Clubs, schools and people training at home need a partner who never tires. We want a table tennis ball launcher that fixes to the end of an ordinary table and plays balls to the far half, with speed, spin, direction and rate set by the player. We make components on our own lines, with our own toolroom, and this would be our first complete product. Tools may be dedicated to it, but each must earn its keep.

It is used indoors, often by children, who will put their fingers among the balls. It must throw topspin, backspin, sidespin and mixtures of them, and spread balls from side to side by itself. Setting up, changing the spin and clearing a jam should need no tools, and a stuck ball should be easy to see. A jam must not break anything. One adult carries it to the table and tightens it there by hand, sometimes hard.

| Need | Target or limit |
|---|---|
| Balls | 40 mm, up to 40.6 mm |
| Table | 2,740 × 1,525 mm; edge 15 to 80 mm deep |
| Ball speed | 4 to 18 m/s |
| Rate | 40 to 80 balls a minute |
| Store | at least 90 balls |
| Side to side | at least 15° each way, driven |
| Elevation | at least 15° down to 25° up; holds against 1 N m |
| Hand tightening | 3 N m without lasting bend |
| Space above table | 320 mm wide, 400 mm high |
| Mass without balls | at most 3.5 kg |
| Supply | 12 V, at most 36 W; mains stays outside |
| Controls | usable 2.5 m from the machine |
| Volume | 12,000 a year |
| Factory cost | at most 45 US dollars |

## Design

### What the shots demand

The slowest ball sets the elevation. At 4 m/s and 30° up, from about 290 mm over the table, it flies about 1.8 m without drag and lands in the far half. Tilting down gives serves that bounce first on the near half. Sideways, 15° over the 2.6 m from sweep axis to far end is 0.7 m.

The structural cases are a knock on the head and a hard hand on the clamp. With the muzzle 94 mm from the tilt axis, 1 N m is 1 / 0.094 = 11 N there.

### Where ninety balls can sit

A hopper above the head would feed by gravity. The tilted head already reaches about 345 mm, and a 178 mm bowl on top makes over 500 mm against the 400 allowed. So the bowl stands low behind the head, and the balls are pushed up a J-shaped column.

The bowl is 280 mm across and holds about 7 litres. Half filled by balls of 33.5 cm³ each, that is about 105 balls. Smoked polypropylene shows how many are left.

### Pushing a queue uphill

A rotor with four 43 mm pockets turns at 20 rpm, so it serves 4 × 20 = 80 balls a minute; half speed gives 40. Its 37 mm gear motor is rated 0.9 N m, which at the 52.5 mm ball circle is 17 N. I estimate that the queue needs 4 N with clean balls and up to 13 N with sticky ones, still to be tested. The column's front and back walls stand about 44 mm apart where the balls run, with bends of 83 and 54 mm radius.

A low deflector peels balls into the outlet. A spring steel guard keeps the heap off it, and its lip is curled, so fingers meet a round nose. The motor's gears give way at 2 N m, so the drive is limited electrically to about 1.05 N m and backs off a jam. A sintered steel hexagon spreads the D shaft's torque into the acetal rotor.

### Spin from two wheels and a turning head

Three wheels could make every spin without turning the head, but need a third motor, shaft adapter and drive stage. The cost aim decides for two wheels with separate speeds, and a head rolled by hand between five detents from 90° left to 90° right.

The wheels are 52 mm across on axes 90 mm apart. The gap is 38 mm, so a 40 mm ball is squeezed 2 mm by the silicone tyres. At 9,500 rpm unloaded the tyre runs at π × 0.052 × 158 = 26 m/s, which leaves room for slip above 18 m/s. The motors sit on opposite sides, so the head balances about its barrel.

### Sweeping only the head

Turning the whole column about the bowl would swing about 0.77 kg at 0.25 m, and drag its foot over the table. Instead a yoke in the column's top carries the head, about 0.37 kg at 0.09 m: 0.003 kg m². At 30 cycles a minute that needs about 0.01 N m, plus some 0.02 N m of bush friction. An N20 gear motor rated 0.06 N m, through a 6.5 mm crank and a 21 mm lever, gives 0.06 × 21 / 6.5 = 0.19 N m.

The linkage swings 19.1° each way, so it needs no limit switches. The lever grips the yoke's pivot by friction and slips at about 0.3 N m, or 2.4 N at the muzzle, so a pushed head doesn't strip the gears.

Yoke and barrel tube are clear polycarbonate, and the column cover and head shells clear ABS, to show a stuck ball. Keels in the yoke guide balls across the moving joint.

### Holding the tilt with two fingers

A motorised tilt would cost another drive, so a brass thumb screw clamps the yoke's cheek 9 mm from the tilt axis. Two faces rub: at a friction of 0.3, 1 N m needs 1 / (2 × 0.3 × 0.009) = 185 N, about 0.15 N m on the M4 screw. The slot's ends stop the tilt at 20° down and 30° up.

### A clamp for a hard hand

One folded steel sheet makes the plate under the base, the tongue on the table, the web and the jaw. At 3 N m an M8 screw pushes with 3 / (0.2 × 0.008) = 1,875 N, and perhaps 2,250 N with its ball end. The web beside the window is 32 mm wide in all and 6 mm thick, with the force 20 mm from its middle: 1,875 × 20 / 192 + 10 = 205 MPa, and 2,250 × 20 / 192 + 12 = 246 MPa with the larger force. Ordinary S235 would then stay bent, so the sheet is S355MC. A hand that reaches 4 N m brings 246 × 4 / 3 = 328 MPa, still below the yield of 355; a 5 mm sheet would see 313 × 4 / 3 = 417 MPa.

The base hangs behind the table and the column stands on it. The feet are 6 mm high, like the sheet, so the column's foot reaches the table.

### What 12,000 a year pays for

A 1 mm steel housing weighs 7.9 kg/m² against 3.2 for 3 mm ABS. That would add over a kilogram, so the housings are moulded in ABS, with drafted walls and cored bosses. The two head shells are the same part turned over: one mould, 24,000 shots a year.

Bracket, guard and ball spring are stamped. The column and tilt screws are turned. Crank, lever, rotor and deflector are moulded acetal, which runs without grease. Motors, bushes, plugs, clamp screw, detent plunger and mains adapter are bought.

### Twelve volts over three metres

The control box has its own 3 m cable with six 0.34 mm² cores. Each core has 0.0175 × 3 / 0.34 = 0.15 Ω. With 1.7 A in the common core and 0.8 A in a wheel's return, a wheel loses 0.4 V.

Small boards in base and column share the cores out to keyed plugs. Two thin leads loop from the column's back to the head, with slack for sweep, tilt and roll; a stop at 100° of roll keeps them from winding up.

### Assembly and jams

Feeder, sweep drive and head are built separately. Sweep drive and board enter the column from its open left side, the head is hung in the yoke, and the leads are plugged in before the cover closes. The feeder drops into the tub, the top closes over it, and the column hooks over a sill in the tub's front.

To clear the column, the player unscrews one plug, turns out two knurled screws and lifts it off. The bowl twists off.

### Check against the brief

- **Balls:** met; the tightest fixed fit, the barrel tube's bore, is 41.5 mm.
- **Table edge:** met, 9 to 94 mm.
- **Ball speed:** to be tested at both ends.
- **Spin:** two wheel speeds and five roll positions provide for every kind; the spin itself is to be tested.
- **Rate:** 40 to 80 by motor speed; to be tested with a full queue.
- **Store:** met, about 105 balls.
- **Side to side:** met, 19.1° each way. The column's window stops a pushed head at about 20.6°, only 1.5° further, which leaves 19.1 − 1.5 = 17.6° after a push. A 5.8 mm crank would spare the motor a little, but give 16.7° on the weaker side and up to 4° less after a push, and so miss. The yoke's 0.5 mm of room in the window is to be checked on moulded parts.
- **Elevation:** range met, 20° down to 30° up; the 1 N m hold is to be tested, since it rests on friction.
- **Hand tightening:** the sections stay below yield at 3 N m, and at 4 N m too, but the notched corners beside the tongue are still to be tested. In a 5 mm sheet they might keep a set of 0.1 to 0.2 mm at 3 N m, and more at 4 N m, so the sheet is 6 mm thick, for 0.2 kg more mass.
- **Space:** met, 280 mm wide and about 345 mm high at full tilt and 45° roll.
- **Mass:** to be weighed; by estimate 3.0 to 3.4 kg, to which a longer muzzle adds a little; the clamp alone weighs about 1.15 kg.
- **Supply:** met, in play with (2 × 0.8 + 0.1 + 0.3 + 0.04) × 12 = 24 W, the last for the controller itself. The controller holds each wheel to 1.1 A, so if every drive reaches its limit together they take (2 × 1.1 + 0.2 + 0.45 + 0.04) × 12 = 35 W; with 1.3 A for each wheel it would be 3.29 A, 39 W. The wheels run up more slowly for it. That is to be tested, since the controller stops all drives after a second over 0.9 A.
- **Controls:** met, 3 m cable.
- **No tools:** met for bowl and column; missed inside the head, where a broken ball may mean undoing four screws, and under the guard, whose two can be reached only after the six that hold the base's top. Hand screws would let a child open the head onto its wheels, or the outlet onto the rotor: is a screwdriver acceptable in both places?
- **Stuck ball in sight:** met from the column's foot to the muzzle, through the clear column cover, yoke, tube and head shells. Black ABS would cost less, but hide a ball in the head and the column. Missed in the outlet, under the guard and the black base top, where the column must come off first. Sight holes in the guard, too small for fingers, and a clear base top must be tried there before release.
- **Jams and fingers:** at the rotor to be tested, since it can push with 1.05 / 0.0525 = 20 N. Missed at the muzzle: the tyres begin some 20 mm behind its mouth, where a child's finger can reach them. The muzzle must grow until test probes for a child's finger and hand miss the tyres. Its length has to be found with those probes, and the sweep, the tilt's hold and the slowest shots worked out again for it; a longer head is harder to sweep and hold, and slow balls may brush its floor.
- **Volume:** the moulded and stamped parts are planned for 12,000 a year.
- **Cost:** not costed. Parts, assembly and each tool's share over 12,000 a year must be added up against the 45 dollars before any tool is ordered. The shared head mould, hand-set tilt and roll, brushed motors and absence of sensors serve it.

Two more points stay open. Sticky balls could use most of the feeder's force, 13 of 17 N by my estimate, which must be measured before release. When the lever slips, the sweep motor works above its rated torque, so a blocked head should be freed soon. Only the player can stop the motor if it isn't: at 0.3 × 6.5 / 21 = 0.09 N m against a rated 0.06, its drive stage needs a current shunt, as the feeder and wheels have, so that the controller can switch it off. Once the head is free, the next sweep brings it back only to within about 1.5°.

The model that follows doesn't have the longer muzzle, the sweep motor's shunt, the guard's sight holes or the clear base top yet. They must be made and tried before the model's release.

design.py (build123d, millimetres) builds the pieces and their assembly, and ends with product, the parts list, where each made piece names the folder of its shop programs. Its other words: bodies: what moves as one, the first standing still; joins: how the copies of a body hold; joints: a tree, each at 0 in the pose drawn; holds_by: the pair that keeps a setting, or hand, or load; loose: taken away before the rest moves; stops: copies that meet at the end of a range; loops: pins that close a linkage; followers: pushed along until they touch; cables: drawn only; order: each copy with the way it comes from, and how far; show: about six seconds of the product at work; stands: false if it is held, hung or bolted down; mounted: what a wall, door or bench holds; prop: only held or worked on; yearly: how many are made in a year; spec: the ratings, loads, sizes and flows of such a product; turn: leaves its place by turning; aside: pushed off its place meanwhile; drives: what moves each axis; tools: tool points with their payload. Part 1 of 3:

FILE: design.py
"""Table tennis robot: bowl, feeder base, ball column, sweeping two-wheel head, table clamp and wired control box."""

from functools import cache
from math import acos, asin, atan2, cos, degrees, dist, hypot, radians, sin, sqrt, tan

from build123d import *

# The robot is clamped to the end of a table; off the clamp it stands on its feet. Its heights count from just over the table's top, the clamp's from that top. The catch net is sold apart.

BALL = 40  # ITTF ball, 40.6 at most
DRAFT, FINE, SHUT_OFF = 1, 0.6, 3  # mould draft: usual; on deep walls, ribs and bores; at notches, where steel shuts on steel
COVE, ROOT_R = 1, 0.6  # radii of inside corners: between walls; at the roots of ribs and bosses
PILOT, CLEAR = 2.3, 3.2  # holes for 2.9 thread-forming screws
SMALL_PILOT, SMALL_CLEAR = 1.75, 2.4  # holes for 2.2 thread-forming screws

# Axes and their setting
SWEEP_Y, HEAD_Z = -246, 240  # sweep axis ahead of the bowl's; height of the tilt axis
TILT_REACH = 32  # sweep axis to tilt axis
WHEEL_REACH, WHEEL_Z = 57.5, 45  # wheel axes ahead of the tilt axis, and off the barrel's
SWEEP, TILT = 4, 8.5
TILT_DOWN, TILT_UP, ROLL_LIMIT = 20, 30, 100

# Base
BASE_R, BASE_FRONT, BASE_CORNER, CORNER_R = 98, -113, 78.5, 9
BASE_WALL, SOLE_Z, SEAM_Z, STEP_Z = 3, 3, 52, 66
COLLAR_R, COLLAR_Z, SEAT_R = 88.3, 110, 77
NOSE_HALF, NOSE_Z = 36, 100.5
PORT_HALF, PORT_TOP = 22.5, 87  # the balls' way into the column
TONGUE_HALF, TONGUE_END, TONGUE_Z = 33, -92, 96.6  # the column's tongue on the nose
COLUMN_SCREW_X, COLUMN_SCREW_Y = 29, -100
HOOK_HALF, HOOK_Z, HOOK_T, HOOK_DROP = 17.5, 16, 3, 3  # the column's heel hooks over a sill in the tub's front
SOCKET_X, SOCKET_Z = -64, 43
BOOT_D, BOOT_ANGLE = 7, 20  # neck of the control cable's boots; the base's boot, left of the back
BASE_SCREWS = [(s * x, y) for s in (1, -1) for x, y in ((77, -101), (89.5, 5), (47.5, 76))]
BASE_BOSS_Z = 49  # where the tub's bosses meet the top's
BASE_FEET = [(s * x, y) for s in (1, -1) for x, y in ((64, -98), (58, 56))]
FOOT_D, FOOT_H = 10, 6  # as high as the clamp's plate, so that the column's foot stands on the table
BASE_BOARD_AT, BASE_BOARD_L, BASE_BOARD_W, BASE_BOARD_SCREW = (-47, -89, 20), 42, 22, 17
BASE_HEADERS = {"Control": (6, 0, 5.5), "Socket": (4, 5.5, -5.5), "Feeder": (2, -6.5, -5.5)}  # poles and place on that board

# Table clamp
CLAMP_T, CLAMP_BEND_R, CLAMP_K, CLAMP_HALF, CLAMP_END, CLAMP_CORNER = FOOT_H, 5, 0.38, 55, 35, 8  # sheet and tongue are sized for a hand-tight screw
CLAMP_DROP, JAW_HALF, JAW_L, CLAMP_TONGUE_HALF, CLAMP_GAP = 121, 27.5, 34, 24, CLAMP_T
CLAMP_HOLE_Y, CLAMP_HOLE_D, CLAMP_LOCK_Y, CLAMP_LOCK_D = -25, 60, -89, CLAMP_T  # the small hole's punch is as wide as the sheet is thick
SPINDLE_Y, SPINDLE_D, SPINDLE_PITCH, SPINDLE_L = -130, 8, 1.25, 100
PAD_D, PAD_H, PAD_BALL, KNOB_D, KNOB_HUB, KNOB_H = 28, 9, 6, 42, 14, 24
CLAMP_NUT_HOLE, CLAMP_NUT_D, CLAMP_NUT_H = 10.5, 12.7, 5.5
SPIGOT_H, TABLE_T = 2.5, 23  # the tub's ring in the clamp's hole; the table top as clamped

# Feeder
FLOOR_Z, PAN_FLOOR, PAN_R, PAN_WALL, PAN_TOP = 44, 2.5, 74.2, 3, 103
TRACK_R, EXIT_ANGLE, EXIT_BEND, OUTLET_HALF = 52.5, -32, 45, 21.5
TOWER_R, FEED_FACE_Z = 28.6, 71
FEED_OFFSET, FEED_RING, FEED_THREAD_L = 7, 31, 3  # the 37 mm gear motor's shaft off its middle; circle of its M3 screws; the most they may enter, short of the gears
FEED_SHAFT, FEED_FLAT, FEED_SHAFT_L, FEED_FLAT_L, DRIVER_AF = 6, 5.5, 21, 12, 12
PAN_SCREWS = [(72, 42), (-72, 42), (-66, -51), (56, -68)]
GUARD_Z, GUARD_T, GUARD_FROM, GUARD_TO, GUARD_INNER, GUARD_SCREW_R = 87, 0.4, -18, -116, 38, 79.5
GUARD_LIP, GUARD_LIP_ANGLE, GUARD_HEM, GUARD_HEM_CORNER = 4, 35, 3, 1.5
GUARD_BEND_R, GUARD_CORNER, GUARD_LIP_SPAN = 2, 3, (GUARD_INNER + 2, PAN_R - 3)
ROTOR_R, POCKETS, POCKET_D, ROTOR_LOW, ROTOR_TOP, ROTOR_WALL = 72.5, 4, 43, 58, 84, 1.8
STIRRER_R, STIRRER_Z, STIRRER_D, STIRRER_WIRE, STIRRER_L = 19, 90, 5.6, 0.8, 40
RAIL_OFFSET, RAIL_H, RAIL_SCREWS = 33.3, 12.5, [(28.5, -28), (28.5, -52)]

# Bowl
BOWL_WALL, RIM_R, RIM_Z = 2.6, 140, 281
NECK, THROAT, SHOULDER, BELLY, WAIST, FLARE = (76.2, PAN_TOP), (82, 149), (90, 160.5), (113, 173.5), (133.2, 206), (135.6, 262)
LUGS, LUG_ANGLE, LUG_W, LUG_R, LUG_TWIST = 3, 110, 12, 79.3, 15
CLICK, CLICK_AT = 0.45, 5.3  # how far the collar's nubs stand in the lugs' way, and where

# Column
COLUMN_WALL, COLUMN_HALF, COLUMN_TOP = 2, 26, 308
COLUMN_FRONT, COLUMN_BACK, BROW_Y, CHIN_Z, CHIN_R = -225.5, -161.5, -254, 197, 23
CREASE_LOW, CREASE_HIGH, CREASE_R, SOLE_HALF = 41, 269.5, 10, 15
FLARE_SLOPE, TOP_SLOPE, CHIN_SLOPE = 0.08, 0.26, 0.25  # facets of the column's head
J_Y, J_Z, J_R = BASE_FRONT, 148, 83  # lower bend of the balls' way
BEND_Y, BEND_Z, BEND_R = -250, 186, 54  # upper bend
GROOVE_HALF, GROOVE_DEPTH, GROOVE_END, GROOVE_FRONT, GROOVE_REAR = 19, 2.6, 207, -228, -121
NAPE_Y, NAPE_Z = -180, 258  # the slope from its top to its back
BROW_R, COLUMN_EDGE = 3, 0.8  # radii of its brow, and along its side faces
CHANNEL_HALF, RIB, RIB_EDGE, PORT_CHEEK = 22, 2, -10, 20.9
WINDOW_HALF = 27.95  # half the height of the yoke's window
COLUMN_BOLTS = [(-244, 282.3), (-244, 204.3)]
COVER_SCREWS = [(-185, 298), (-169.3, 206), (-131, 95), (-205, 22), (-126, 28)]  # the lowest two
BOLT_SEAT, COVER_SEAT = -12, 6  # where the cover's bosses meet the shell's
LEAD_HOLES = [(-161.5, 235), (-146, 112.5)]  # the pods' leads, the plug's lead
LEAD_X, LEAD_ANGLE, TWIN_X, TWIN_PITCH, TWIN_D = -19.6, 47, -19, 2.8, 2.6
BACK_SCREW_X, BACK_SCREW_Z = 12, 228
COLUMN_BOARD, BOARD_RAIL = (-16, 7, -15.5, 26.5), 2.5  # the junction board's edges, from that screw; its height over the wall
COLUMN_HEADERS = {"Lead": (4, -8.5), "Lower": (2, 2.5), "Upper": (2, 11), "Sweep": (3, 20.75)}  # poles and place along its left edge; the sweep's empty third pole keeps a wheel's plug out
GUIDE_R, GUIDE_X, GUIDE_TO = 55.5, 21.2, 69  # side ribs in the upper bend
COLUMN_FOOT_Y = -208
COLUMN_SCREW = dict(thread=3, length=9, neck=6, neck_h=4, head=9.5, head_h=9)
ROOT_X, POCKET_X, PAST_X = 33, 34, 40  # where inner features, pockets and cuts start, outside the side faces

# Sweep drive
PIVOT_D, BUSH_D, BUSH_L, BUSH_FLANGE, BUSH_FLANGE_D = 8, 10, 3, 1, 15
CRANK_AT, CRANK_R, LINK_L, LEVER_L, LEVER_ANGLE = (-6, -184), 6.5, 53, 21, 42
SWEEP_FACE_Z, LEVER_Z, ARM_T, PEG_D, PEG_H, EYE_R = 262.5, 271.2, 2.5, 4.6, 3.2, 4.3
BRACKET_T, BRACKET_X, BRACKET_HALF, BRACKET_LOW, BRACKET_SCREW_Y, BRACKET_SCREW_Z = 1, 15, 14, 247.5, 9.5, 254
SWEEP_SCREW_X, BRACKET_BEND_R, BRACKET_TIP = 4.5, 1, -9
CRANK_HUB, SWEEP_SHAFT_L = 5.8, 10
LEVER_HUB, LEVER_HUB_D, LEVER_SLIT, LEVER_EARS, LEVER_SCREW_Y = 5.8, 11, 1, (-5.5, 3.2), 8.5

# Yoke and barrel tube
YOKE_HALF_W, YOKE_HALF_H, YOKE_WALL, YOKE_BACK, CHEEK_CORNER = 27.25, 26.7, 2.3, 6.5, -19
PAD_X, PAD_HALF, LOCK_R, INSERT_L = YOKE_HALF_W - YOKE_WALL, 7.5, 9, 4
GUSSET, SPACER_D, SPACER_L = 14, 4.5, 2.5
KEEL_HALF, KEEL_TIP, KEEL_SLOT = 1.3, 1.2, 8.7  # four keels guide the balls through the yoke; two reach into slots of the tube
ROOF_KEEL, FLOOR_KEEL, SIDE_KEEL = (21, 21.5, 28), (24.3, 21.2, 30), (22.3, 21.3, 15.5)  # off the axis at the back and at the pivots; length ahead
THUMB_SCREW = dict(thread=4, length=6.4, neck=8, neck_h=3.5, head=11, head_h=12)
TUBE_R, TUBE_BORE, TUBE_END = 23.15, 20.75, 40  # lengths count forward from the tilt axis, where the tube begins
TUBE_MITRE, PAD_INSIDE, PAD_END = 18, 20.9, LOCK_R + 5.5  # its top is cut back so that a ball passes at full tilt
TUBE_WAIST = 16  # where the two cores of the bore meet
FLANGE_R, FLANGE_FROM, FLANGE_TO, SECTOR_R, SECTOR_TO = 26, 10.55, 13.3, 25.4, 17.95
DETENT_AT, DETENT_BALL, DETENT_DEPTH, DETENT_STEP, DETENT_FLANK = 23, 4, 0.6, 45, 35
PLUNGER_D, PLUNGER_L, PLUNGER_Z = 5, 9, 23.3
STOP_AT, STOP_W, STOP_L, STOP_R = 15.7, 4, 10, 23.4
LEAF_T, LEAF_W, LEAF_Z, LEAF_FROM = 0.2, 4, -22.3, 19
LEAF_ROOT, LEAF_RAMP, LEAF_TIP, LEAF_ANGLE, LEAF_BEND_R = 9, 9, 2.5, 28, 1
STUD_AT, STUD_D, STUD_HEAD, STUD_HEAD_H = 22.5, 1.5, 3.2, 0.55  # holds the leaf

# Head
HEAD_WALL, CASE_HALF, CASE_R = 2, 17, 30
BARREL_R, BARREL_BORE, MUZZLE_R, MUZZLE_BORE, MUZZLE_FROM, MUZZLE_TO = 25.5, 23.3, 27, 21.75, 84, 94
COLLAR_FROM, COLLAR_TO, HEAD_COLLAR_R = 8, 20.5, 29
HEAD_RIBS, HEAD_RIB_W, HEAD_RIB_H = (32, 41, 74.5, 83.5), 32, 39.5
REAR_LUG_HALF, REAR_LUG_Z, REAR_SCREW = 14, 44, (15.7, 35)
FRONT_LUG_HALF, FRONT_LUG_Z, FRONT_LUG_R, FRONT_SCREW = 15, 33, 4, (89.5, 28.8)
POD_R, POD_SEAM, POD_END, POD_EAR, MOTOR_SEAT = 16.3, 42, 57.5, 17.8, 11
POD_LEAD_X, POD_LEAD_D = 51, 3.8
CAP_L, CAP_WALL, CAP_SEAT = POD_END - POD_SEAM, 1.6, 3
CAP_SLOT = 2.4  # half the lead's slot at the cap's rim; its edges lean for the mould
REAR_SEAT, FRONT_SEAT = 4, 8  # height of the screw heads' seats over the seam
REAR_SPIGOT, FRONT_SPIGOT, HEAD_SPIGOT_H = 4.8, 4, 1.5  # the screws' bosses enter the other shell
MOTOR_SCREW_R = 8  # face of a 385 motor
RING_T, RING_TAB = 1.2, 14
SHELF_Z = 21.5
WHEEL_D, WHEEL_W, HUB_R = 52, 12, 22
ADAPTER_AF, ADAPTER_FROM, ADAPTER_TO, ADAPTER_BORE, ADAPTER_THREAD = 7, -8, 8.5, 2.3, 5
GRUB_Z, GRUB_L, WHEEL_FLAT, HUB_BOSS_R = 5.5, 3, 0.85, 6.1

# Control box
BOX_L, BOX_W, BOX_H, BOX_SEAM, BOX_WALL, BOX_CORNER = 143, 67, 24, 12, 2.2, 7
BOX_RIM, BOX_FACE_Z = 3.5, BOX_H - 0.4
KEYS, KEY_PITCH, KEY_FIRST, KEY_Y, KEY_D = 8, 15.2, -59, 14, 10.5
DIGIT_Y, DIGIT_W, DIGIT_H = -2, 10.6, 13.6
POWER_AT, JACK_Y, BOX_BOOT_Y = (56, -14), 14, -17
BOARD_Z, BOARD_T, BOARD_FROM, BOARD_TO, BOARD_HALF, BOARD_NOTCH = 12.6, 1.6, -67, 53, 29, (46, -4)
BOX_SCREWS = [(x, y) for x in (-62, 39) for y in (-24.8, 24.8)]
TACT_H = 5
KEYPAD_WEB, KEYPAD_HALF = 0.8, 7.4
SUPPLY_PADS, BUTTON_PADS = [(43, -19.2), (39, -19.2)], [(43, -11), (39, -11)]
MOTOR_PADS = [(x, -19.5) for x in (27, 32, 21.5, 12)]  # common, sweep, lower wheel, upper wheel
FEEDER_PADS = [(26.5, -6.5), (25, 2.5)]

# Bought parts
PAN_HEADS = {1.6: (3.2, 1.3), 2.2: (4.2, 1.8), 2.5: (5, 2.1), 2.9: (5.5, 2.4), 3: (5.6, 2.4)}  # head diameter and height
XH_PITCH, XH_W, XH_H, XH_SEAT, XH_PLUG_H, XH_PIN_BACK = 2.5, 5.75, 7, 2, 7.75, 9.2  # JST XH headers and plugs
CLINCH_HOLE = 4.22
WASHER_T, SOCKET_L = 0.5, 15
BOOT_L, BOOT_IN = 22, 4.7
MAINS_L, MAINS_W, MAINS_H = 88, 40, 28  # the mains adapter, without its national cord

# Balls: rings (count, radius, twist, lowest height) in the bowl, then where the upper ones are dropped.
HEAP_RINGS = [(9, 58.5, 0, 143.4), (3, 24, 0, 0), (9, 60, 20, 0), (15, 98, 4, 190.6), (3, 24, 60, 0), (9, 62, 0, 0), (16, 110.5, 0, 0), (4, 29, 15, 0), (10, 70, 10, 0)]
HEAP_TOP = [(-62, 94), (-23, 110), (-93, 63), (21, 110), (-110, 23), (62, 94), (-110, -21), (93, 63), (-63, -93), (-22, -110), (105, 25), (9, -2), (-18, -32),
            (89, -69), (108, -33), (50, -101), (-21, 28), (18, 37), (20, -40), (-98, -56), (-33, -72), (14, -114), (-44, -3), (-60, 57), (36, 72), (-14, 79),
            (58, -50), (-82, 9), (54, 26), (119, -2), (-109, 48), (28, -76), (45, -13), (86, 85), (-45, -106), (77, -93), (84, -21), (-97, -25), (-66, -73),
            (-6, -25), (31, 104), (-8, -86), (88, 34), (33, 50), (-60, -9), (-43, -45), (32, -48), (-47, 28), (39, 11), (-6, 51), (-3, 1)]
SERVED_AT, SHOT = 80, 160  # the ball in the muzzle, ahead of the tilt axis; its way out

# Worked out
KEY_XS = [KEY_FIRST + k * KEY_PITCH for k in range(KEYS)]
DIGIT_XS = [x + KEY_PITCH / 2 for x in KEY_XS[::2]]
SEAM_X = -(COLUMN_HALF - COLUMN_WALL)  # the shell's rim at the waist
ROTOR_CROWN = FEED_FACE_Z + FEED_SHAFT_L + 2.2
CLAMP_BEND = radians(90) * (CLAMP_BEND_R + CLAMP_K * CLAMP_T)  # length of a bend in the flat
WINDOW_L = JAW_L + CLAMP_T + CLAMP_BEND_R + CLAMP_GAP - CLAMP_BEND
LINK_T = PEG_H - 0.3
PIVOT_LOW, PIVOT_TOP = -WINDOW_HALF - BUSH_L + 0.2, LEVER_Z + LEVER_HUB - HEAD_Z
DETENTS = range(-90, 91, DETENT_STEP)
POD_SCREWS = [(-WHEEL_REACH + s * POD_EAR, WHEEL_Z) for s in (1, -1)]
MOTOR_SCREWS = [(-WHEEL_REACH + s * MOTOR_SCREW_R, WHEEL_Z) for s in (1, -1)]
X, Y, Z = Vector(1, 0, 0), Vector(0, 1, 0), Vector(0, 0, 1)
FORWARD = Plane.XZ  # its normal points to the muzzle
UP, DOWN = (Align.CENTER, Align.CENTER, Align.MIN), (Align.CENTER, Align.CENTER, Align.MAX)


# ---------------------------------------------------------------- drafted features

def lean(depth, draft=FINE):
    return depth * tan(radians(draft))


def polar(r, angle, centre=(0, 0)):
    return centre[0] + r * cos(radians(angle)), centre[1] + r * sin(radians(angle))


def outline(*corners):
    """A flat face through corners (x, y) or (x, y, radius)."""
    face = Face(Wire.make_polygon([c[:2] for c in corners]))
    for x, y, r in (c for c in corners if len(c) > 2):
        face = face.fillet_2d(r, [face.vertices().sort_by_distance((x, y, 0))[0]])
    return face


def oblong(x0, x1, y0, y1, r=0):
    return outline(*((x, y, r) if r else (x, y) for x, y in ((x0, y0), (x1, y0), (x1, y1), (x0, y1))))


def sector(centre, r0, r1, a0, a1):
    """Part of a ring, from angle a0 to a1."""
    arcs = [Edge.make_three_point_arc(*(polar(r, a, centre) for a in (a0, (a0 + a1) / 2, a1))) for r in (r0, r1)]
    return Face(Wire([*arcs, *(Edge.make_line(arcs[0] @ t, arcs[1] @ t) for t in (0, 1))]))


def drawn(face, start, end, draft=DRAFT, plane=Plane.XY):
    """The face extruded from start to end along the plane's normal, narrowing by the draft."""
    face = Face(face.outer_wire())
    if face.normal_at().Z < 0:
        face = Face(Wire([edge.reversed() for edge in face.outer_wire().order_edges()[::-1]]))
    way = Z * abs(end - start)
    solid = Solid.extrude_taper(face, way, draft) if draft else Solid.extrude(face, way)
    return plane.offset(start).location * (solid if solid.center().Z * (end - start) > 0 else solid.mirror(Plane.XY))


def across(face, start, end, draft=FINE):
    """The same along x, for a face in y and z."""
    return drawn(face, start, end, draft, Plane.YZ)


def peg(at, way, d, length, draft=0):
    """A boss, pin or hole of diameter d at its root."""
    plane = Plane(at, z_dir=way)
    return Solid.make_cone(d / 2, d / 2 - lean(length, draft), length, plane) if draft else Solid.make_cylinder(d / 2, length, plane)


def pilot(at, way, d, depth, draft=FINE):
    """A screw's or pin's hole with its lead-in."""
    return peg(at, way, d, depth, draft).fuse(Solid.make_cone(d / 2 + 0.4, d / 2 - 0.1, 0.5, Plane(at, z_dir=way)))


def block(x0, x1, y0, y1, z0, z1):
    return Solid.make_box(x1 - x0, y1 - y0, z1 - z0, Plane((x0, y0, z0)))


def topped(solid, radius, axis=Axis.Z, end=-1):
    """The solid with the edges of one end face rounded."""
    return solid.fillet(radius, solid.faces().sort_by(axis)[end].edges())


def corners_of(solid, where):
    """The edges at which two faces meet more or less square, and whose middle lies where asked; each with the faces' normals."""
    normals = {}
    for face in solid.faces():
        for edge in face.edges().filter_by(lambda edge: edge.length > 0.01 and where(edge @ 0.5)):
            normals.setdefault(edge, []).append(face.normal_at(edge @ 0.5))
    return {edge: pair for edge, pair in normals.items() if pair[0].get_angle(pair[-1]) > 50}


def roots_of(solid, where):
    """The inside ones of those corners."""
    return [edge for edge, (a, b) in corners_of(solid, where).items() if solid.is_inside(edge @ 0.5 + (a - b) * 0.05)]


def on_skin(*solids):
    """Asks whether a point lies on the skin of all these."""
    skins = [solid.shells()[0] for solid in solids]
    return lambda at: all(skin.distance_to(at) < 0.001 for skin in skins)


def coved(solid, radius, where):
    """The solid with those corners rounded."""
    return solid.solid().fillet(radius, list(corners_of(solid, where)))


# ---------------------------------------------------------------- base

def base_plan(inset=0):
    corner = BASE_CORNER, BASE_FRONT + CORNER_R
    side = degrees(atan2(corner[1], corner[0]) + acos((BASE_R - CORNER_R) / hypot(*corner)))
    with BuildSketch() as plan:
        with BuildLine():
            back = CenterArc((0, 0), BASE_R - inset, side, 180 - 2 * side)
            right = CenterArc(corner, CORNER_R - inset, -90, 90 + side)
            left = CenterArc((-corner[0], corner[1]), CORNER_R - inset, 180 - side, 90 + side)
            for a, b in ((right, back), (back, left), (left, right)):
                Line(a @ 1, b @ 0)
        make_face()
    return plan.face()


def tub_body(inset=0):
    return topped(drawn(base_plan(inset), SEAM_Z, SOLE_Z + inset), 4 - inset, end=0)


def port(start, end):
    """The notch in the base's front that the balls pass."""
    half = PORT_HALF + lean(PORT_TOP - J_Z + J_R, SHUT_OFF)
    return drawn(oblong(-half, half, BASE_FRONT - 4, BASE_FRONT + 6.5), start, end, SHUT_OFF)


def boot_hole():
    return Rot(Z=BOOT_ANGLE) * peg((0, BASE_R - 6, SEAM_Z), Y, BOOT_D + 0.1, 12)


def socket_seat():
    """Hole and flat seat of the column's socket."""
    return peg((SOCKET_X, BASE_FRONT + 6, SOCKET_Z), -Y, 10.2, 6).fuse(peg((SOCKET_X, BASE_FRONT + 0.4, SOCKET_Z), -Y, 14.6, 1))


def hook_window():
    """The window in the tub's front for the column's hook."""
    return drawn(oblong(-HOOK_HALF - 0.4, HOOK_HALF + 0.4, HOOK_Z, HOOK_Z + HOOK_T + HOOK_DROP + 0.6), 1 - BASE_FRONT, -BASE_FRONT - BASE_WALL - 1.5, FINE, FORWARD)


def tub_pockets():
    """Screw pockets, corings and the hole for the clamp's insert, open to the underside."""
    pockets = [peg((x, y, SOLE_Z), Z, 7, BASE_BOSS_Z - 2.5 - SOLE_Z, FINE) for x, y in BASE_SCREWS]
    return pockets + [peg((x, y, SOLE_Z), Z, 4.2, FLOOR_Z - 14 - SOLE_Z, FINE) for x, y in PAN_SCREWS] + [peg((0, CLAMP_LOCK_Y, SOLE_Z), Z, 5, 7.5)]


def spigot_ring():
    """Drops into the clamp's hole."""
    outer, low = CLAMP_HOLE_D / 2 - 0.2, SOLE_Z - SPIGOT_H
    return Pos(Y=CLAMP_HOLE_Y) * turned((outer, SOLE_Z), (outer - 0.1, low + 0.6), (outer - 0.7, low), (outer - 2.1, low), (outer - 2.3, SOLE_Z))


def make_base_tub():
    floor = SOLE_Z + BASE_WALL
    with BuildPart() as tub:
        add(tub_body())
        add(tub_body(BASE_WALL), mode=Mode.SUBTRACT)
        with BuildSketch(Plane.XY.offset(SEAM_Z)):  # lip that locates the top
            add(base_plan(1.4))
            add(base_plan(BASE_WALL), mode=Mode.SUBTRACT)
            with Locations((0, BASE_FRONT), Rot(Z=BOOT_ANGLE) * Pos(Y=BASE_R)):
                Rectangle(2 * NOSE_HALF + 4, 30, mode=Mode.SUBTRACT)
        extrude(amount=1.8)
        for x, y in BASE_SCREWS:
            add(peg((x, y, floor - 1), Z, 10.6, BASE_BOSS_Z - floor + 1, FINE))
            turn, half = (-90, 1.1) if y < BASE_FRONT / 2 else (degrees(atan2(y, x)), 4.4)
            web = Pos(x, y) * Rot(Z=turn) * drawn(oblong(0, 14, -half, half), floor - 1, BASE_BOSS_Z, FINE)
            add(web & tub_body(1.2))
            add(peg((x, y, BASE_BOSS_Z), -Z, CLEAR, 3), mode=Mode.SUBTRACT)
        for x, y in PAN_SCREWS:
            add(peg((x, y, floor - 1), Z, 7.2, FLOOR_Z - PAN_FLOOR - floor + 1, FINE))
            add(pilot((x, y, FLOOR_Z - PAN_FLOOR), -Z, PILOT, 13), mode=Mode.SUBTRACT)
        add(spigot_ring())
        add(peg((0, CLAMP_HOLE_Y, SOLE_Z), -Z, 5.1, SPIGOT_H, DRAFT))  # stub of the sprue
        add(peg((0, CLAMP_LOCK_Y, floor - 1), Z, 10, 7.5, DRAFT))  # boss of the clamp's insert
        x, y, z = BASE_BOARD_AT
        for s in (1, -1):  # posts of the junction board
            add(peg((x + s * BASE_BOARD_SCREW, y, floor - 1), Z, 5.6, z - floor + 1, DRAFT))
            add(pilot((x + s * BASE_BOARD_SCREW, y, z), -Z, SMALL_PILOT, 9), mode=Mode.SUBTRACT)
        add([*tub_pockets(), port(SEAM_Z + 1, FLOOR_Z - 0.2), boot_hole(), socket_seat(), hook_window()], mode=Mode.SUBTRACT)
    return tub.part


def nose_plan(inset):
    with BuildSketch() as plan:
        with BuildLine():
            flanks = [ThreePointArc((s * (NOSE_HALF - inset), BASE_FRONT + inset), (s * (42.5 - inset), -89 + inset / 2), (s * (62 - inset), -58 + inset)) for s in (1, -1)]
            for t in (0, 1):
                Line(flanks[0] @ t, flanks[1] @ t)
        make_face()
    return plan.face()


@cache
def top_body(inset=0):
    """Step, collar and nose."""
    with BuildPart() as body:
        add(topped(drawn(base_plan(inset), SEAM_Z, STEP_Z - inset), 4.5 - inset))
        add(topped(peg((0, 0, SEAM_Z), Z, 2 * (COLLAR_R - inset), COLLAR_Z - inset - SEAM_Z, 1.8), 6 - inset))
        fillet(list(corners_of(body.part, lambda at: abs(at.Z - STEP_Z + inset) < 0.1)), BASE_WALL / 2 + inset)  # the collar's foot
        nose = drawn(nose_plan(inset), SEAM_Z, NOSE_Z - inset)
        flanks = nose.faces().sort_by(Axis.Z)[-1].edges().filter_by(GeomType.LINE, reverse=True)
        add(nose.fillet(1.5, flanks))
    return body.part


def tongue_z(x, top=False):
    """Height of the column's drafted tongue."""
    return NOSE_Z - 0.3 - lean(abs(x - SEAM_X)) if top else TONGUE_Z + lean(abs(x - SEAM_X))


def make_base_top():
    roof = COLLAR_Z - BASE_WALL
    with BuildPart() as top:
        add(top_body())
        add(top_body(BASE_WALL), mode=Mode.SUBTRACT)
        add(drawn(base_plan(1.25), SEAM_Z, SEAM_Z + 2, 0), mode=Mode.SUBTRACT)  # rebate for the tub's lip
        add(block(-NOSE_HALF, NOSE_HALF, BASE_FRONT + 1, BASE_FRONT + BASE_WALL, SEAM_Z, SEAM_Z + 2))
        add(Rot(Z=BOOT_ANGLE) * block(-12, 12, BASE_R - 5, BASE_R, SEAM_Z, SEAM_Z + 2) & top_body().cut(top_body(BASE_WALL)))
        add(block(-40, 40, BASE_FRONT, TONGUE_END + 2.2, TONGUE_Z - 2, NOSE_Z) & top_body(1.2))  # floor of the tongue's recess
        for x in (-COLUMN_SCREW_X, COLUMN_SCREW_X):
            add(drawn(oblong(*sorted((x * 0.87, x * 1.35)), COLUMN_SCREW_Y - 4, COLUMN_SCREW_Y + 4, 2), TONGUE_Z, TONGUE_Z - 7) & top_body(1.2))
        with BuildSketch(Plane.XZ.offset(-TONGUE_END - 0.2)):
            half = TONGUE_HALF + 0.2
            Polygon(*((x, tongue_z(x)) for x in (-half, SEAM_X, half)), (half + 0.1, NOSE_Z + 1), (-half - 0.1, NOSE_Z + 1), align=None)
        extrude(amount=25, mode=Mode.SUBTRACT)
        for x in (-COLUMN_SCREW_X, COLUMN_SCREW_X):
            add(peg((x, COLUMN_SCREW_Y, NOSE_Z), -Z, 4, 12), mode=Mode.SUBTRACT)  # for a heat-set insert
        for x, y in BASE_SCREWS:
            add(peg((x, y, STEP_Z), -Z, 6.4, STEP_Z - BASE_BOSS_Z, FINE) - Pos(Z=SEAM_Z) * block(-200, 200, -200, 200, 0, 50).cut(Pos(Z=-SEAM_Z) * top_body(1.2)))
            add(pilot((x, y, BASE_BOSS_Z), Z, PILOT, STEP_Z - BASE_BOSS_Z - 2.2), mode=Mode.SUBTRACT)
        with BuildSketch(Plane.XY.offset(roof - 1)):  # the bowl's seat, with notches for its lugs
            Circle(SEAT_R + 0.5)
            with PolarLocations(SEAT_R, LUGS, LUG_ANGLE + LUG_TWIST):
                Rectangle(2 * (LUG_R - SEAT_R) + 0.8, LUG_W + 1.5)
        extrude(amount=BASE_WALL + 2, mode=Mode.SUBTRACT)
        stop = drawn(oblong(SEAT_R + 0.6, COLLAR_R - 2.6, -LUG_W / 2 - 1.7, -LUG_W / 2 - 0.1), roof + 0.2, PAN_TOP + 0.5)
        tip = LUG_R - CLICK
        nub = drawn(outline((tip, -0.2), (tip + 0.9, -1.7), (COLLAR_R - 2.6, -1.2), (COLLAR_R - 2.6, 1.2), (tip + 0.9, 1.7), (tip, 0.2)), roof + 0.2, PAN_TOP + 0.5, FINE)
        for k in range(LUGS):  # each lug clicks past a nub with 30 degree flanks, which bends the bowl's neck, and meets a stop
            for feature, turn in ((stop, 0), (nub, degrees(CLICK_AT / LUG_R))):
                add(Rot(Z=LUG_ANGLE + k * 360 / LUGS + turn) * feature & top_body(1.2))
        add([port(SEAM_Z - 1, PORT_TOP), boot_hole()], mode=Mode.SUBTRACT)
    return top.part


def pin_places(poles):
    return [(k - (poles - 1) / 2) * XH_PITCH for k in range(poles)]


def make_base_board():
    """Shares the control cable out to the feeder and the column's socket."""
    with BuildPart() as board:
        with BuildSketch():
            RectangleRounded(BASE_BOARD_L, BASE_BOARD_W, 2)
            with Locations((BASE_BOARD_SCREW, 0), (-BASE_BOARD_SCREW, 0)):
                Circle(2.7 / 2, mode=Mode.SUBTRACT)
            with Locations(*((x + pin, y) for poles, x, y in BASE_HEADERS.values() for pin in pin_places(poles))):
                Circle(0.5, mode=Mode.SUBTRACT)
        extrude(amount=BOARD_T)
    return board.part


# ---------------------------------------------------------------- table clamp

def make_clamp_bracket():
    """One sheet: a plate under the base, a web down the table's end, a jaw under the table, and a tongue on the table, which is cut out of the web."""
    outer, web, tip = CLAMP_BEND_R + CLAMP_T, BASE_FRONT + CLAMP_T, BASE_FRONT - JAW_L
    jaw, root, slot = CLAMP_T - CLAMP_DROP, web + CLAMP_BEND_R, CLAMP_TONGUE_HALF + CLAMP_GAP
    with BuildPart() as bracket:
        with BuildSketch(Plane.YZ):
            add(outline((CLAMP_END, 0), (CLAMP_END, CLAMP_T), (BASE_FRONT, CLAMP_T, outer), (BASE_FRONT, jaw + CLAMP_T, CLAMP_BEND_R), (tip, jaw + CLAMP_T), (tip, jaw), (web, jaw, outer), (web, 0, CLAMP_BEND_R)))
        extrude(amount=CLAMP_HALF, both=True)
        with BuildSketch(FORWARD):  # the web narrows to the jaw
            side = (CLAMP_HALF, CLAMP_T), (CLAMP_HALF, -CLAMP_BEND_R), (JAW_HALF, jaw + outer), (JAW_HALF, jaw)
            add(outline(*side[::-1], *((-x, z) for x, z in side)))
        extrude(amount=2 * CLAMP_DROP, both=True, mode=Mode.INTERSECT)
        with BuildSketch(FORWARD.offset(-root)):  # the window that the tongue leaves
            add(oblong(-slot, slot, -CLAMP_BEND_R - WINDOW_L, 2 * outer, CLAMP_CORNER))
        extrude(amount=outer, mode=Mode.SUBTRACT)
        with BuildSketch():
            for s in (1, -1):  # reliefs beside the tongue's root
                with Locations((s * (CLAMP_TONGUE_HALF + CLAMP_GAP / 2), root)):
                    Circle(CLAMP_GAP / 2)
            with Locations((0, CLAMP_HOLE_Y)):
                Circle(CLAMP_HOLE_D / 2)
            with Locations((0, CLAMP_LOCK_Y)):
                Circle(CLAMP_LOCK_D / 2)
        extrude(amount=CLAMP_T, mode=Mode.SUBTRACT)
        with BuildSketch():
            add(oblong(-CLAMP_TONGUE_HALF, CLAMP_TONGUE_HALF, tip, root))
        extrude(amount=CLAMP_T)
        ends = bracket.edges().filter_by(Axis.Z).group_by(Axis.Y)
        fillet(ends[-1], CLAMP_CORNER)
        fillet(ends[0], CLAMP_CORNER - CLAMP_GAP)
        add(peg((0, SPINDLE_Y, jaw), Z, CLAMP_NUT_HOLE, CLAMP_T), mode=Mode.SUBTRACT)
    return bracket.part


# ---------------------------------------------------------------- feeder

def outlet_plan(half, end):
    """The outlet: a tangent to the balls' track that bends onto the column's plane."""
    centre = EXIT_BEND, TRACK_R / sin(radians(EXIT_ANGLE)) + EXIT_BEND * tan(radians(EXIT_ANGLE / 2))
    with BuildSketch() as plan:
        with BuildLine():
            walls = []
            for s in (half, -half):
                radius = EXIT_BEND - s
                arc = CenterArc(centre, radius, 180 + EXIT_ANGLE, -EXIT_ANGLE - degrees(asin((end - centre[1]) / radius)))
                walls.append((Line(polar(TRACK_R + s, EXIT_ANGLE), arc @ 0) @ 0, arc @ 1))
            for a, b in zip(*walls):
                Line(a, b)
        make_face()
    return plan.face()


GUARD_SCREWS = [polar(GUARD_SCREW_R, a) for a in (GUARD_FROM - 6, GUARD_TO + 6)]
DEFLECTOR_SCREWS = [(Rot(Z=EXIT_ANGLE) * Pos(x, y)).position for x, y in RAIL_SCREWS]
FEED_SCREWS = [polar(FEED_RING / 2, a, (0, -FEED_OFFSET)) for a in (30, 150, 270)]


def pan_hollows():
    """The tower's inside and the posts' corings, open to the underside."""
    low = FLOOR_Z - PAN_FLOOR
    return [topped(peg((0, 0, low), Z, 2 * (TOWER_R - 2), FEED_FACE_Z - low, FINE), ROOT_R), *(peg((x, y, low), Z, 4.2, GUARD_Z - 10 - low, FINE) for x, y in GUARD_SCREWS)]

def make_feeder_pan():
    low, mouth = FLOOR_Z - PAN_FLOOR, BASE_FRONT + BASE_WALL + 0.5
    with BuildPart() as pan:
        add(peg((0, 0, low), Z, 2 * (PAN_R + PAN_WALL), PAN_TOP - low, FINE))
        add(drawn(outlet_plan(OUTLET_HALF + PAN_WALL - 0.2, mouth), low, GUARD_Z - 6, FINE))
        add(drawn(sector((0, 0), PAN_R - 6, PAN_R + 9, GUARD_TO - 1, GUARD_FROM + 12), PAN_TOP + 1, GUARD_Z), mode=Mode.SUBTRACT)
        for x, y in GUARD_SCREWS:
            add(peg((x, y, low), Z, 7.6, GUARD_Z - low, FINE))
        fillet(list(corners_of(pan.part, lambda at: FLOOR_Z + 10 < at.Z < GUARD_Z - 10 and at.Y > PAN_SCREWS[-1][1] - 15)), COVE)  # where posts and outlet meet the wall
        for x, y in GUARD_SCREWS:
            add(pilot((x, y, GUARD_Z), -Z, PILOT, 11), mode=Mode.SUBTRACT)
        for x, y in PAN_SCREWS:  # ears
            with BuildSketch(Plane.XY.offset(low)):
                SlotCenterPoint((x * 0.92, y * 0.92), (x, y), 10)
            extrude(amount=PAN_FLOOR)
        add(topped(peg((0, 0, PAN_TOP), -Z, 2 * (PAN_R + lean(PAN_TOP - FLOOR_Z)), PAN_TOP - FLOOR_Z, FINE), PAN_FLOOR / 2, end=0), mode=Mode.SUBTRACT)
        add(topped(drawn(outlet_plan(OUTLET_HALF + lean(PAN_TOP - FLOOR_Z), mouth - 2.5), PAN_TOP, FLOOR_Z, FINE), PAN_FLOOR / 2, end=0), mode=Mode.SUBTRACT)
        add(topped(peg((0, 0, low), Z, 2 * TOWER_R, FEED_FACE_Z + 2 - low, FINE), 1.5))
        fillet(pan.edges(Select.NEW), PAN_FLOOR / 2)
        add(pan_hollows(), mode=Mode.SUBTRACT)
        with BuildSketch(Plane.XY.offset(FEED_FACE_Z)):
            Circle(12.3 / 2)
            with Locations(*FEED_SCREWS):
                Circle(3.4 / 2)
        extrude(amount=2, mode=Mode.SUBTRACT)
        with BuildSketch(Plane.XY.offset(low)):
            with Locations(*PAN_SCREWS, *DEFLECTOR_SCREWS):
                Circle(CLEAR / 2)
        extrude(amount=PAN_FLOOR, mode=Mode.SUBTRACT)
    return pan.part


def make_deflector():
    """A low rail along the outlet's inner side; the rotor's arms pass over it."""
    with BuildPart() as deflector:
        add(drawn(outline((RAIL_OFFSET, -6, 20), (RAIL_OFFSET - 2.4, 9), (RAIL_OFFSET - 4.2, 8.6), (RAIL_OFFSET - 2.4, -6, 20), (RAIL_OFFSET - 2.4, -65.5), (RAIL_OFFSET, -64.5)), 0, RAIL_H))
        for x, y in RAIL_SCREWS:
            add(peg((x, y, 0), Z, 6.6, RAIL_H - 2, DRAFT))
            add(pilot((x, y, 0), Z, PILOT, RAIL_H - 3.5), mode=Mode.SUBTRACT)
    return deflector.part


def rotor_plan(inset=0):
    with BuildSketch() as plan:
        Circle(ROTOR_R - inset)
        with PolarLocations(TRACK_R + POCKET_D / 2, POCKETS):
            SlotCenterToCenter(POCKET_D, POCKET_D + 2 * inset, mode=Mode.SUBTRACT)
        fillet([v for v in plan.vertices() if abs(hypot(v.X, v.Y) - ROTOR_R + inset) < 0.01], 5 - inset)
    return plan.face()


def rotor_body(inset=0):
    deck = ROTOR_TOP - inset
    return topped(drawn(rotor_plan(inset), ROTOR_LOW, deck), ROTOR_WALL + COVE - inset).fuse(Solid.make_cone(27 - inset, 7 - inset / 2, ROTOR_CROWN - ROTOR_TOP - inset / 4, Plane.XY.offset(deck)))


def hexagon(flats, *radius):
    return outline(*((*polar(flats / sqrt(3), a), *radius) for a in range(0, 360, 60)))


def make_rotor_driver():
    """A steel hexagon on the gear motor's D shaft. At 2 N m, where the motor's gears give way, its flat bears 180 MPa, and the rotor's socket 8."""
    with BuildPart() as driver:
        with BuildSketch() as plan:
            RegularPolygon(DRIVER_AF / 2, 6, major_radius=False)
            fillet(plan.vertices(), 0.8)
        extrude(amount=FEED_FLAT_L)
        with BuildSketch():
            Circle(FEED_SHAFT / 2 + 0.03)
            split(bisect_by=Plane.XZ.offset(FEED_SHAFT / 2 - FEED_FLAT - 0.03))
        extrude(amount=FEED_FLAT_L, mode=Mode.SUBTRACT)
    return driver.part


def make_rotor():
    shaft_end, depth = FEED_FACE_Z + FEED_SHAFT_L, FEED_FLAT_L - 0.5
    mouth = DRIVER_AF + 0.1 + 2 * lean(depth)
    with BuildPart() as rotor:
        add(rotor_body())
        add(rotor_body(ROTOR_WALL), mode=Mode.SUBTRACT)
        add(drawn(hexagon(mouth + 2 * ROTOR_WALL + 0.4, ROTOR_WALL + ROOT_R), shaft_end + 0.5, shaft_end - depth))
        fillet(rotor.edges(Select.NEW), ROOT_R)
        add([drawn(hexagon(mouth, ROOT_R), shaft_end - depth, shaft_end, FINE), drawn(hexagon(mouth + 1), shaft_end - depth, shaft_end - depth + 0.7, 45)], mode=Mode.SUBTRACT)  # the driver's socket and its lead-in
        add(peg((0, 0, shaft_end), Z, 3.4, 3), mode=Mode.SUBTRACT)
        for x in (-STIRRER_R, STIRRER_R):  # pegs and seats of the stirrers
            add(peg((x, 0, STIRRER_Z - 3.6), Z, STIRRER_D, 3.6, DRAFT) - rotor_body(ROTOR_WALL / 2))
            stud = peg((x, 0, STIRRER_Z), Z, STIRRER_D - 2 * STIRRER_WIRE + 0.2, 6.5)  # the coil opens as it goes on
            add(stud.chamfer(0.5, None, stud.faces().sort_by(Axis.Z)[-1].edges()))
    return rotor.part


def coil(outer, wire, length):
    with BuildPart() as spring:
        with BuildSketch():
            Circle(outer / 2)
            Circle(outer / 2 - wire, mode=Mode.SUBTRACT)
        extrude(amount=length)
    return spring.part


def make_stirrer():
    return coil(STIRRER_D, STIRRER_WIRE, STIRRER_L)


def guard_plan():
    """The guard's flat part; its leading edge lies on the x axis."""
    with BuildSketch() as plan:
        add(sector((0, 0), GUARD_INNER, GUARD_SCREW_R + 4, GUARD_TO - GUARD_FROM, 0))
        fillet(plan.vertices().filter_by_position(Axis.Y, -200, -1), GUARD_CORNER)
        with Locations(*((Rot(Z=-GUARD_FROM) * Pos(*at)).position for at in GUARD_SCREWS)):
            Circle(CLEAR / 2, mode=Mode.SUBTRACT)
    return plan.face()


def make_guard():
    """A spring leaf over the outlet, with a lip that wipes a second ball away. The lip is curled back, so that balls and fingers meet a round nose."""
    with BuildPart() as guard:
        extrude(guard_plan(), GUARD_T, dir=Z)
        with BuildSketch(Plane.YZ.offset(GUARD_LIP_SPAN[0])):
            with BuildLine():
                edge = Line((0, GUARD_T / 2), (1, GUARD_T / 2))
                bend = JernArc(edge @ 1, edge % 1, GUARD_BEND_R + GUARD_T / 2, GUARD_LIP_ANGLE)
                lip = PolarLine(bend @ 1, GUARD_LIP, GUARD_LIP_ANGLE)
                curl = JernArc(lip @ 1, lip % 1, GUARD_BEND_R + GUARD_T / 2, 180)
                hem = PolarLine(curl @ 1, GUARD_HEM, GUARD_LIP_ANGLE + 180)
            trace(line_width=GUARD_T)
        extrude(amount=GUARD_LIP_SPAN[1] - GUARD_LIP_SPAN[0], dir=X)
        fillet(guard.edges().filter_by(lambda edge: edge.length < 0.5 and dist(tuple(edge.center())[1:], tuple(hem @ 1)[:2]) < 0.01), GUARD_HEM_CORNER)
    return guard.part


# ---------------------------------------------------------------- bowl

def bowl_wall(inset=0):
    """One side of the wall, from the neck to the rim."""
    shifts = (1, 0), (1, -0.15), (0.45, -0.9), (0.7, -0.7), (1, -0.3), (1, 0), (1, 0)
    neck, throat, shoulder, belly, waist, flare, rim = (Vector(r - inset * a, z - inset * b) for (r, z), (a, b) in zip((NECK, THROAT, SHOULDER, BELLY, WAIST, FLARE, (RIM_R - 0.7, RIM_Z - 1.8)), shifts))
    return [Edge.make_line(neck, throat), Edge.make_tangent_arc(throat, throat - neck, shoulder), Edge.make_three_point_arc(shoulder, belly, waist),
            Edge.make_line(waist, flare), Edge.make_tangent_arc(flare, flare - waist, rim)]


def make_bowl():
    outer, inner = bowl_wall(), bowl_wall(BOWL_WALL)
    with BuildPart() as bowl:
        with BuildSketch(Plane.XZ):
            with BuildLine():
                add(outer + inner)
                Line(outer[0] @ 0, inner[0] @ 0)
                Line(outer[-1] @ 1, inner[-1] @ 1)
            make_face()
            with Locations((RIM_R - 1.8, RIM_Z - 1.8)):
                Circle(1.8)  # bead
        revolve(axis=Axis.Z)
        high, root, tip = COLLAR_Z - BASE_WALL - PAN_TOP - 0.3, LUG_W / 2 + 1.7, LUG_W / 2 - 1.3
        ramp = across(outline((-root, 0), (root, 0), (root, high), (0, high), (-root, high - 0.8)), NECK[0] - 2, LUG_R, 0)
        lug = ramp & drawn(outline((NECK[0] - 1.4, -root), (LUG_R, -tip), (LUG_R, tip), (NECK[0] - 1.4, root)), 0, high, 0)
        with Locations((0, 0, PAN_TOP)), PolarLocations(0, LUGS, 90):  # twist lugs with a ramp at the leading end
            add(lug)
    return bowl.part


# ---------------------------------------------------------------- column

@cache
def side_groove(depth=0):
    """The V groove of the column's right face, this far in."""
    valley, rise = COLUMN_HALF - GROOVE_DEPTH, GROOVE_DEPTH / GROOVE_HALF
    vee = [(0, valley), (GROOVE_HALF + 1, COLUMN_HALF + rise), (GROOVE_HALF + 12, COLUMN_HALF + 9), (GROOVE_HALF + 12, 50)]
    section = lambda z: Face(Wire.make_polygon([(x, J_Y - J_R + t, z) for t, x in vee + [(-t, x) for t, x in vee[:0:-1]]]))
    with BuildPart() as groove:
        revolve(section(J_Z), Axis((0, J_Y, J_Z), X), 90)
        extrude(section(J_Z), BEND_Z - J_Z, dir=Z)
        revolve(section(BEND_Z), Axis((0, BEND_Y, BEND_Z), X), 80)
        split(bisect_by=Plane((valley, 0, GROOVE_END), z_dir=(1, 0, -0.8)))
        split(bisect_by=Plane((valley, GROOVE_FRONT, 0), z_dir=(1, 0.6, 0)))
        split(bisect_by=Plane((valley, GROOVE_REAR, 0), z_dir=(1, -0.5, 0)))
    return Pos(X=-depth) * groove.part


@cache
def facets(depth=0):
    """All that lies this deep or deeper behind the column's faceted right face."""
    with BuildPart() as head:
        add(block(-90, 60, -310, -50, 150, 350))
        split(bisect_by=Plane((COLUMN_HALF, COLUMN_BACK, 0), z_dir=(-1, -FLARE_SLOPE, 0)))
        split(bisect_by=Plane((COLUMN_HALF, COLUMN_BACK, CREASE_HIGH), z_dir=(-1, -FLARE_SLOPE, -TOP_SLOPE)))
        fillet(head.edges().filter_by_position(Axis.Z, CREASE_HIGH - 0.1, CREASE_HIGH + 0.1), CREASE_R)
        split(bisect_by=Plane((COLUMN_HALF, 0, CHIN_Z - 14), z_dir=(-1, 0, CHIN_SLOPE)))
    with BuildPart() as side:
        add([block(-90, COLUMN_HALF, -310, -50, -30, CREASE_HIGH - 5), head.part])
        split(bisect_by=Plane((COLUMN_HALF, 0, CREASE_LOW), z_dir=(SOLE_Z - CREASE_LOW, 0, COLUMN_HALF - SOLE_HALF)))
    return Pos(X=-depth) * side.part


@cache
def right_face(depth=0):
    return facets(depth) - side_groove(depth)


@cache
def left_face(depth=0):
    return right_face(depth).mirror(Plane.YZ)


def column_plan(inset):
    """The column seen from the side."""
    rear, bend = BASE_FRONT - 0.6, J_Y - COLUMN_BACK
    with BuildSketch() as plan:
        with BuildLine():
            Polyline((rear, J_Z - sqrt(bend ** 2 - 0.6 ** 2)), (rear, SOLE_Z + 0.3), (COLUMN_FRONT + 7.5, SOLE_Z), (COLUMN_FRONT, 27.5), (COLUMN_FRONT, CHIN_Z - CHIN_R))
            chin = CenterArc((COLUMN_FRONT - CHIN_R, CHIN_Z - CHIN_R), CHIN_R, 0, 90)
            Polyline(chin @ 1, (BROW_Y + 1, CHIN_Z), (BROW_Y, CHIN_Z + 10), (BROW_Y, COLUMN_TOP), (NAPE_Y, COLUMN_TOP), (COLUMN_BACK, NAPE_Z), (COLUMN_BACK, J_Z))
            RadiusArc((COLUMN_BACK, J_Z), (rear, J_Z - sqrt(bend ** 2 - 0.6 ** 2)), -bend)
        make_face()
        offset(amount=-inset, kind=Kind.INTERSECTION)
        corners = [(BROW_Y, COLUMN_TOP), (NAPE_Y, COLUMN_TOP), (BASE_FRONT, NOSE_Z), (COLUMN_FRONT, SOLE_Z), (BROW_Y, CHIN_Z)]
        if inset > 0:  # the inside
            fillet([plan.vertices().sort_by_distance(at)[0] for at in corners], COVE + 1)
        else:
            fillet(plan.vertices().sort_by_distance(corners[0])[0], BROW_R - inset)
    return plan.face()


def column_prism(inset=0):
    return across(column_plan(inset - lean(PAST_X)), -PAST_X, PAST_X)


def column_side(side, way):
    """The column's body behind one faceted face, whose edges at the front and the top are rounded."""
    body, walls = column_prism() & side, column_prism().faces().filter_by(lambda face: abs(face.normal_at().X) < 0.5)
    edges = [edge for edge in body.edges() if min((edge @ t).X * way for t in (0, 1)) > 0 and (edge @ 0.5).Y < NAPE_Y]
    return body.solid().fillet(COLUMN_EDGE, [edge for edge in edges if min(wall.distance_to(edge @ 0.5) for wall in walls) < 0.001])


def to_middle(y0, y1, z0, z1, start, end, draft=FINE):
    """A drafted block that has these sizes at x = 0."""
    grow = lean(abs(start), draft) * (1 if start * end <= 0 or abs(end) < abs(start) else -1)
    return across(oblong(y0 - grow, y1 + grow, z0 - grow, z1 + grow), start, end, draft)


@cache
def column_ribs():
    """The front and the back wall of the balls' way."""
    ribs = []
    for side, stop in ((1, 57), (-1, 74)):
        with BuildSketch() as wall:
            with BuildLine():
                ends = []
                for t in (side * (CHANNEL_HALF - 0.3), side * (CHANNEL_HALF - 0.3 + RIB)):
                    lower = CenterArc((J_Y, J_Z), J_R + t, 180, 90)
                    upper = CenterArc((BEND_Y, BEND_Z), BEND_R - t, 0, stop)
                    Line(lower @ 0, upper @ 0)
                    ends.append((lower @ 1, upper @ 1))
                for a, b in zip(*ends):
                    Line(a, b)
            make_face()
        ribs.append(across(wall.face(), ROOT_X, RIB_EDGE))
    return ribs


def guide_rib():
    """Keeps the balls in the middle where the column widens."""
    return across(sector((BEND_Y, BEND_Z), GUIDE_R - 1, GUIDE_R + 1, 28, GUIDE_TO), ROOT_X, GUIDE_X)


def port_cheek():
    """The side wall thickened where the column's foot is open to the base."""
    return across(sector((J_Y, J_Z), J_R - CHANNEL_HALF + 1.5, J_R + CHANNEL_HALF - 1.5, 235, 270), ROOT_X, PORT_CHEEK, 0) - right_face(COLUMN_WALL + 1.3)


def heel_brace():
    """Thicker walls round the port: from the heel up to the floor of the balls' way, and beside it."""
    floor = J_R + CHANNEL_HALF
    return [across(sector((J_Y, J_Z), floor + 0.4, floor + 3.7, 240, 270), ROOT_X, 2 * RIB_EDGE),
            across(oblong(J_Y - 4.3, J_Y - 0.8, SOLE_Z, J_Z - floor - 0.8), ROOT_X, -ROOT_X),
            across(sector((J_Y, J_Z), J_Y - COLUMN_BACK + 1, floor + 1, 220, 270), ROOT_X, PORT_HALF, 0)]


def heel_hook():
    """Drops over the tub's sill: with its two knurled screws out, the column lifts off by hand.."""
    wall = BASE_FRONT + lean(SEAM_Z - HOOK_Z, DRAFT)
    root, outside, inside, low, neck = BASE_FRONT - 2.4, wall - 0.1, wall + BASE_WALL + 0.15, HOOK_Z - HOOK_DROP, HOOK_Z + 0.1
    profile = outline((root, low), (outside, low), (outside, neck), (inside, neck), (inside, low + 1), (inside + 0.7, low), (inside + HOOK_T, low), (inside + HOOK_T, neck + HOOK_T), (root, neck + HOOK_T))
    return across(profile, -HOOK_HALF - 0.1, HOOK_HALF)


def board_rails():
    """Ribs on the back wall that carry the junction board: one on each side of its screw, and a stepped one along each edge.."""
    left, _, low, high = COLUMN_BOARD
    wall, seat = COLUMN_BACK - COLUMN_WALL + 1, COLUMN_BACK - COLUMN_WALL - BOARD_RAIL
    rails = [to_middle(seat, wall, *sorted(BACK_SCREW_Z + s * t for t in (1.7, 2.8)), ROOT_X, BACK_SCREW_X - 3.5) for s in (1, -1)]
    for edge, s in ((BACK_SCREW_Z + low, -1), (BACK_SCREW_Z + high, 1)):
        rails += [to_middle(front, wall, *sorted(edge + s * t for t in (inside, 1.4)), ROOT_X, BACK_SCREW_X + left + 1) for front, inside in ((seat, -0.6), (seat - 1.5, 0.3))]
    return rails


def cheek_relief():
    """A bevel inside the window's edge that clears the yoke at the end of its sweep."""
    edge = COLUMN_HALF - COLUMN_WALL + FLARE_SLOPE * (COLUMN_BACK - BROW_Y)
    return drawn(outline((edge - 1.2, BROW_Y + 7), (edge - 1.2, BROW_Y - 1), (edge + 1, BROW_Y - 1)), HEAD_Z - YOKE_HALF_H - 0.7, HEAD_Z + YOKE_HALF_H + 0.7, 0)


def yoke_window():
    return to_middle(BROW_Y - 4, SWEEP_Y + 12, HEAD_Z - WINDOW_HALF, HEAD_Z + WINDOW_HALF, -PAST_X, PAST_X)


def column_port():
    """Where the balls come in."""
    return to_middle(J_Y - 4.5, J_Y + 3, J_Z - J_R - CHANNEL_HALF + 0.2, J_Z - J_R + CHANNEL_HALF - 0.2, -PAST_X, PORT_HALF, SHUT_OFF)


@cache
def column_room():
    """The shell's inside, open to the left."""
    sill, ceiling = HEAD_Z - WINDOW_HALF, HEAD_Z + WINDOW_HALF
    walls, side = column_prism(COLUMN_WALL), facets(COLUMN_WALL)
    on_side = on_skin(side)
    with BuildPart() as room:
        add(coved(walls & side, COVE, on_skin(walls, side)))
        add([*column_ribs(), guide_rib(), *heel_brace()], mode=Mode.SUBTRACT)
        roots = [edge for edge in corners_of(room.part, lambda at: at.Y < J_Y - 3.5 and (at.X > CHANNEL_HALF or at.X > 0 and on_side(at))) if edge.length > 3]
        fillet([edge for edge in roots if edge.geom_type != GeomType.LINE or abs((edge % 0).Y) < 0.1], ROOT_R)  # along the ribs
        add(board_rails(), mode=Mode.SUBTRACT)
        for z0, z1 in ((sill - BUSH_L, sill + 1), (ceiling - 1, ceiling + BUSH_L - 0.1)):  # seats of the pivots' bushes
            add(to_middle(BROW_Y, SWEEP_Y + 8, z0 + 0.3, z1 - 0.3, ROOT_X, RIB_EDGE), mode=Mode.SUBTRACT)
            fillet([edge for edge in room.edges(Select.NEW) if edge.length > ROOT_X and abs((edge @ 0.5).Z - HEAD_Z) > WINDOW_HALF + 1], ROOT_R)
        for y, z in COLUMN_BOLTS:
            add(peg((ROOT_X, y, z), -X, 9.3, ROOT_X - BOLT_SEAT, FINE), mode=Mode.SUBTRACT)
        y, z = COLUMN_BOLTS[1]  # ties of the bosses
        add([to_middle(y - 3.2, y + 2.4, CHIN_Z, z, ROOT_X, BOLT_SEAT), to_middle(y - 3.2, y + 2.4, z, sill - 1, ROOT_X, RIB_EDGE)], mode=Mode.SUBTRACT)
        y, z = COVER_SCREWS[2]
        radial = Pos(y, z) * Rot(Z=degrees(atan2(z - J_Z, y - J_Y)))
        add(across(radial * oblong(-7, 4.2, -2.3, 2.3), ROOT_X, COVER_SEAT), mode=Mode.SUBTRACT)
        add(across(radial * oblong(0, 8, -3.8, 3.8), -PAST_X, COVER_SEAT) & walls)  # a gap in the rib, which the cover's boss fills
        for y, z in COVER_SCREWS:
            add(peg((ROOT_X, y, z), -X, 6.8, ROOT_X - COVER_SEAT, FINE), mode=Mode.SUBTRACT)
            add(pilot((COVER_SEAT, y, z), X, PILOT, 30))
        for s in (1, -1):  # posts of the motor bracket
            at = CRANK_AT[1] + s * BRACKET_SCREW_Y, BRACKET_SCREW_Z
            add(peg((ROOT_X, *at), -X, 6.6, ROOT_X - BRACKET_X, FINE), mode=Mode.SUBTRACT)
            add(pilot((BRACKET_X, *at), X, PILOT, 20))
        fillet([edge for edge in corners_of(room.part, on_side) if edge.is_closed], ROOT_R)  # round the bosses
        add(yoke_window())
        for z0, z1 in ((sill - BUSH_L - 0.1, sill + 1), (ceiling - 1, ceiling + BUSH_L + 1)):  # slots for the bushes
            add([peg((0, SWEEP_Y, z0), Z, BUSH_D, z1 - z0), to_middle(SWEEP_Y - BUSH_D / 2, SWEEP_Y + BUSH_D / 2, z0, z1, RIB_EDGE - 1, 0)])
        add(column_port())
        add(right_face(COLUMN_WALL), mode=Mode.INTERSECT)
        add(cheek_relief())
        add(port_cheek(), mode=Mode.SUBTRACT)
    return room.part


def lead_notches():
    (y, z), (a, b) = LEAD_HOLES
    notch = lambda x, half: Pos(X=x) * to_middle(-3, 3, -half, half, -PAST_X - x, half, SHUT_OFF)
    return [Pos(0, y, z) * notch(TWIN_X, 3.5), Pos(0, a, b) * Rot(X=LEAD_ANGLE) * notch(LEAD_X, 3)]


def bolt_pockets():
    return [peg((POCKET_X, y, z), -X, 6.9, POCKET_X - BOLT_SEAT - 2.5, FINE).fuse(peg((BOLT_SEAT, y, z), X, 3.4, 3)) for y, z in COLUMN_BOLTS]
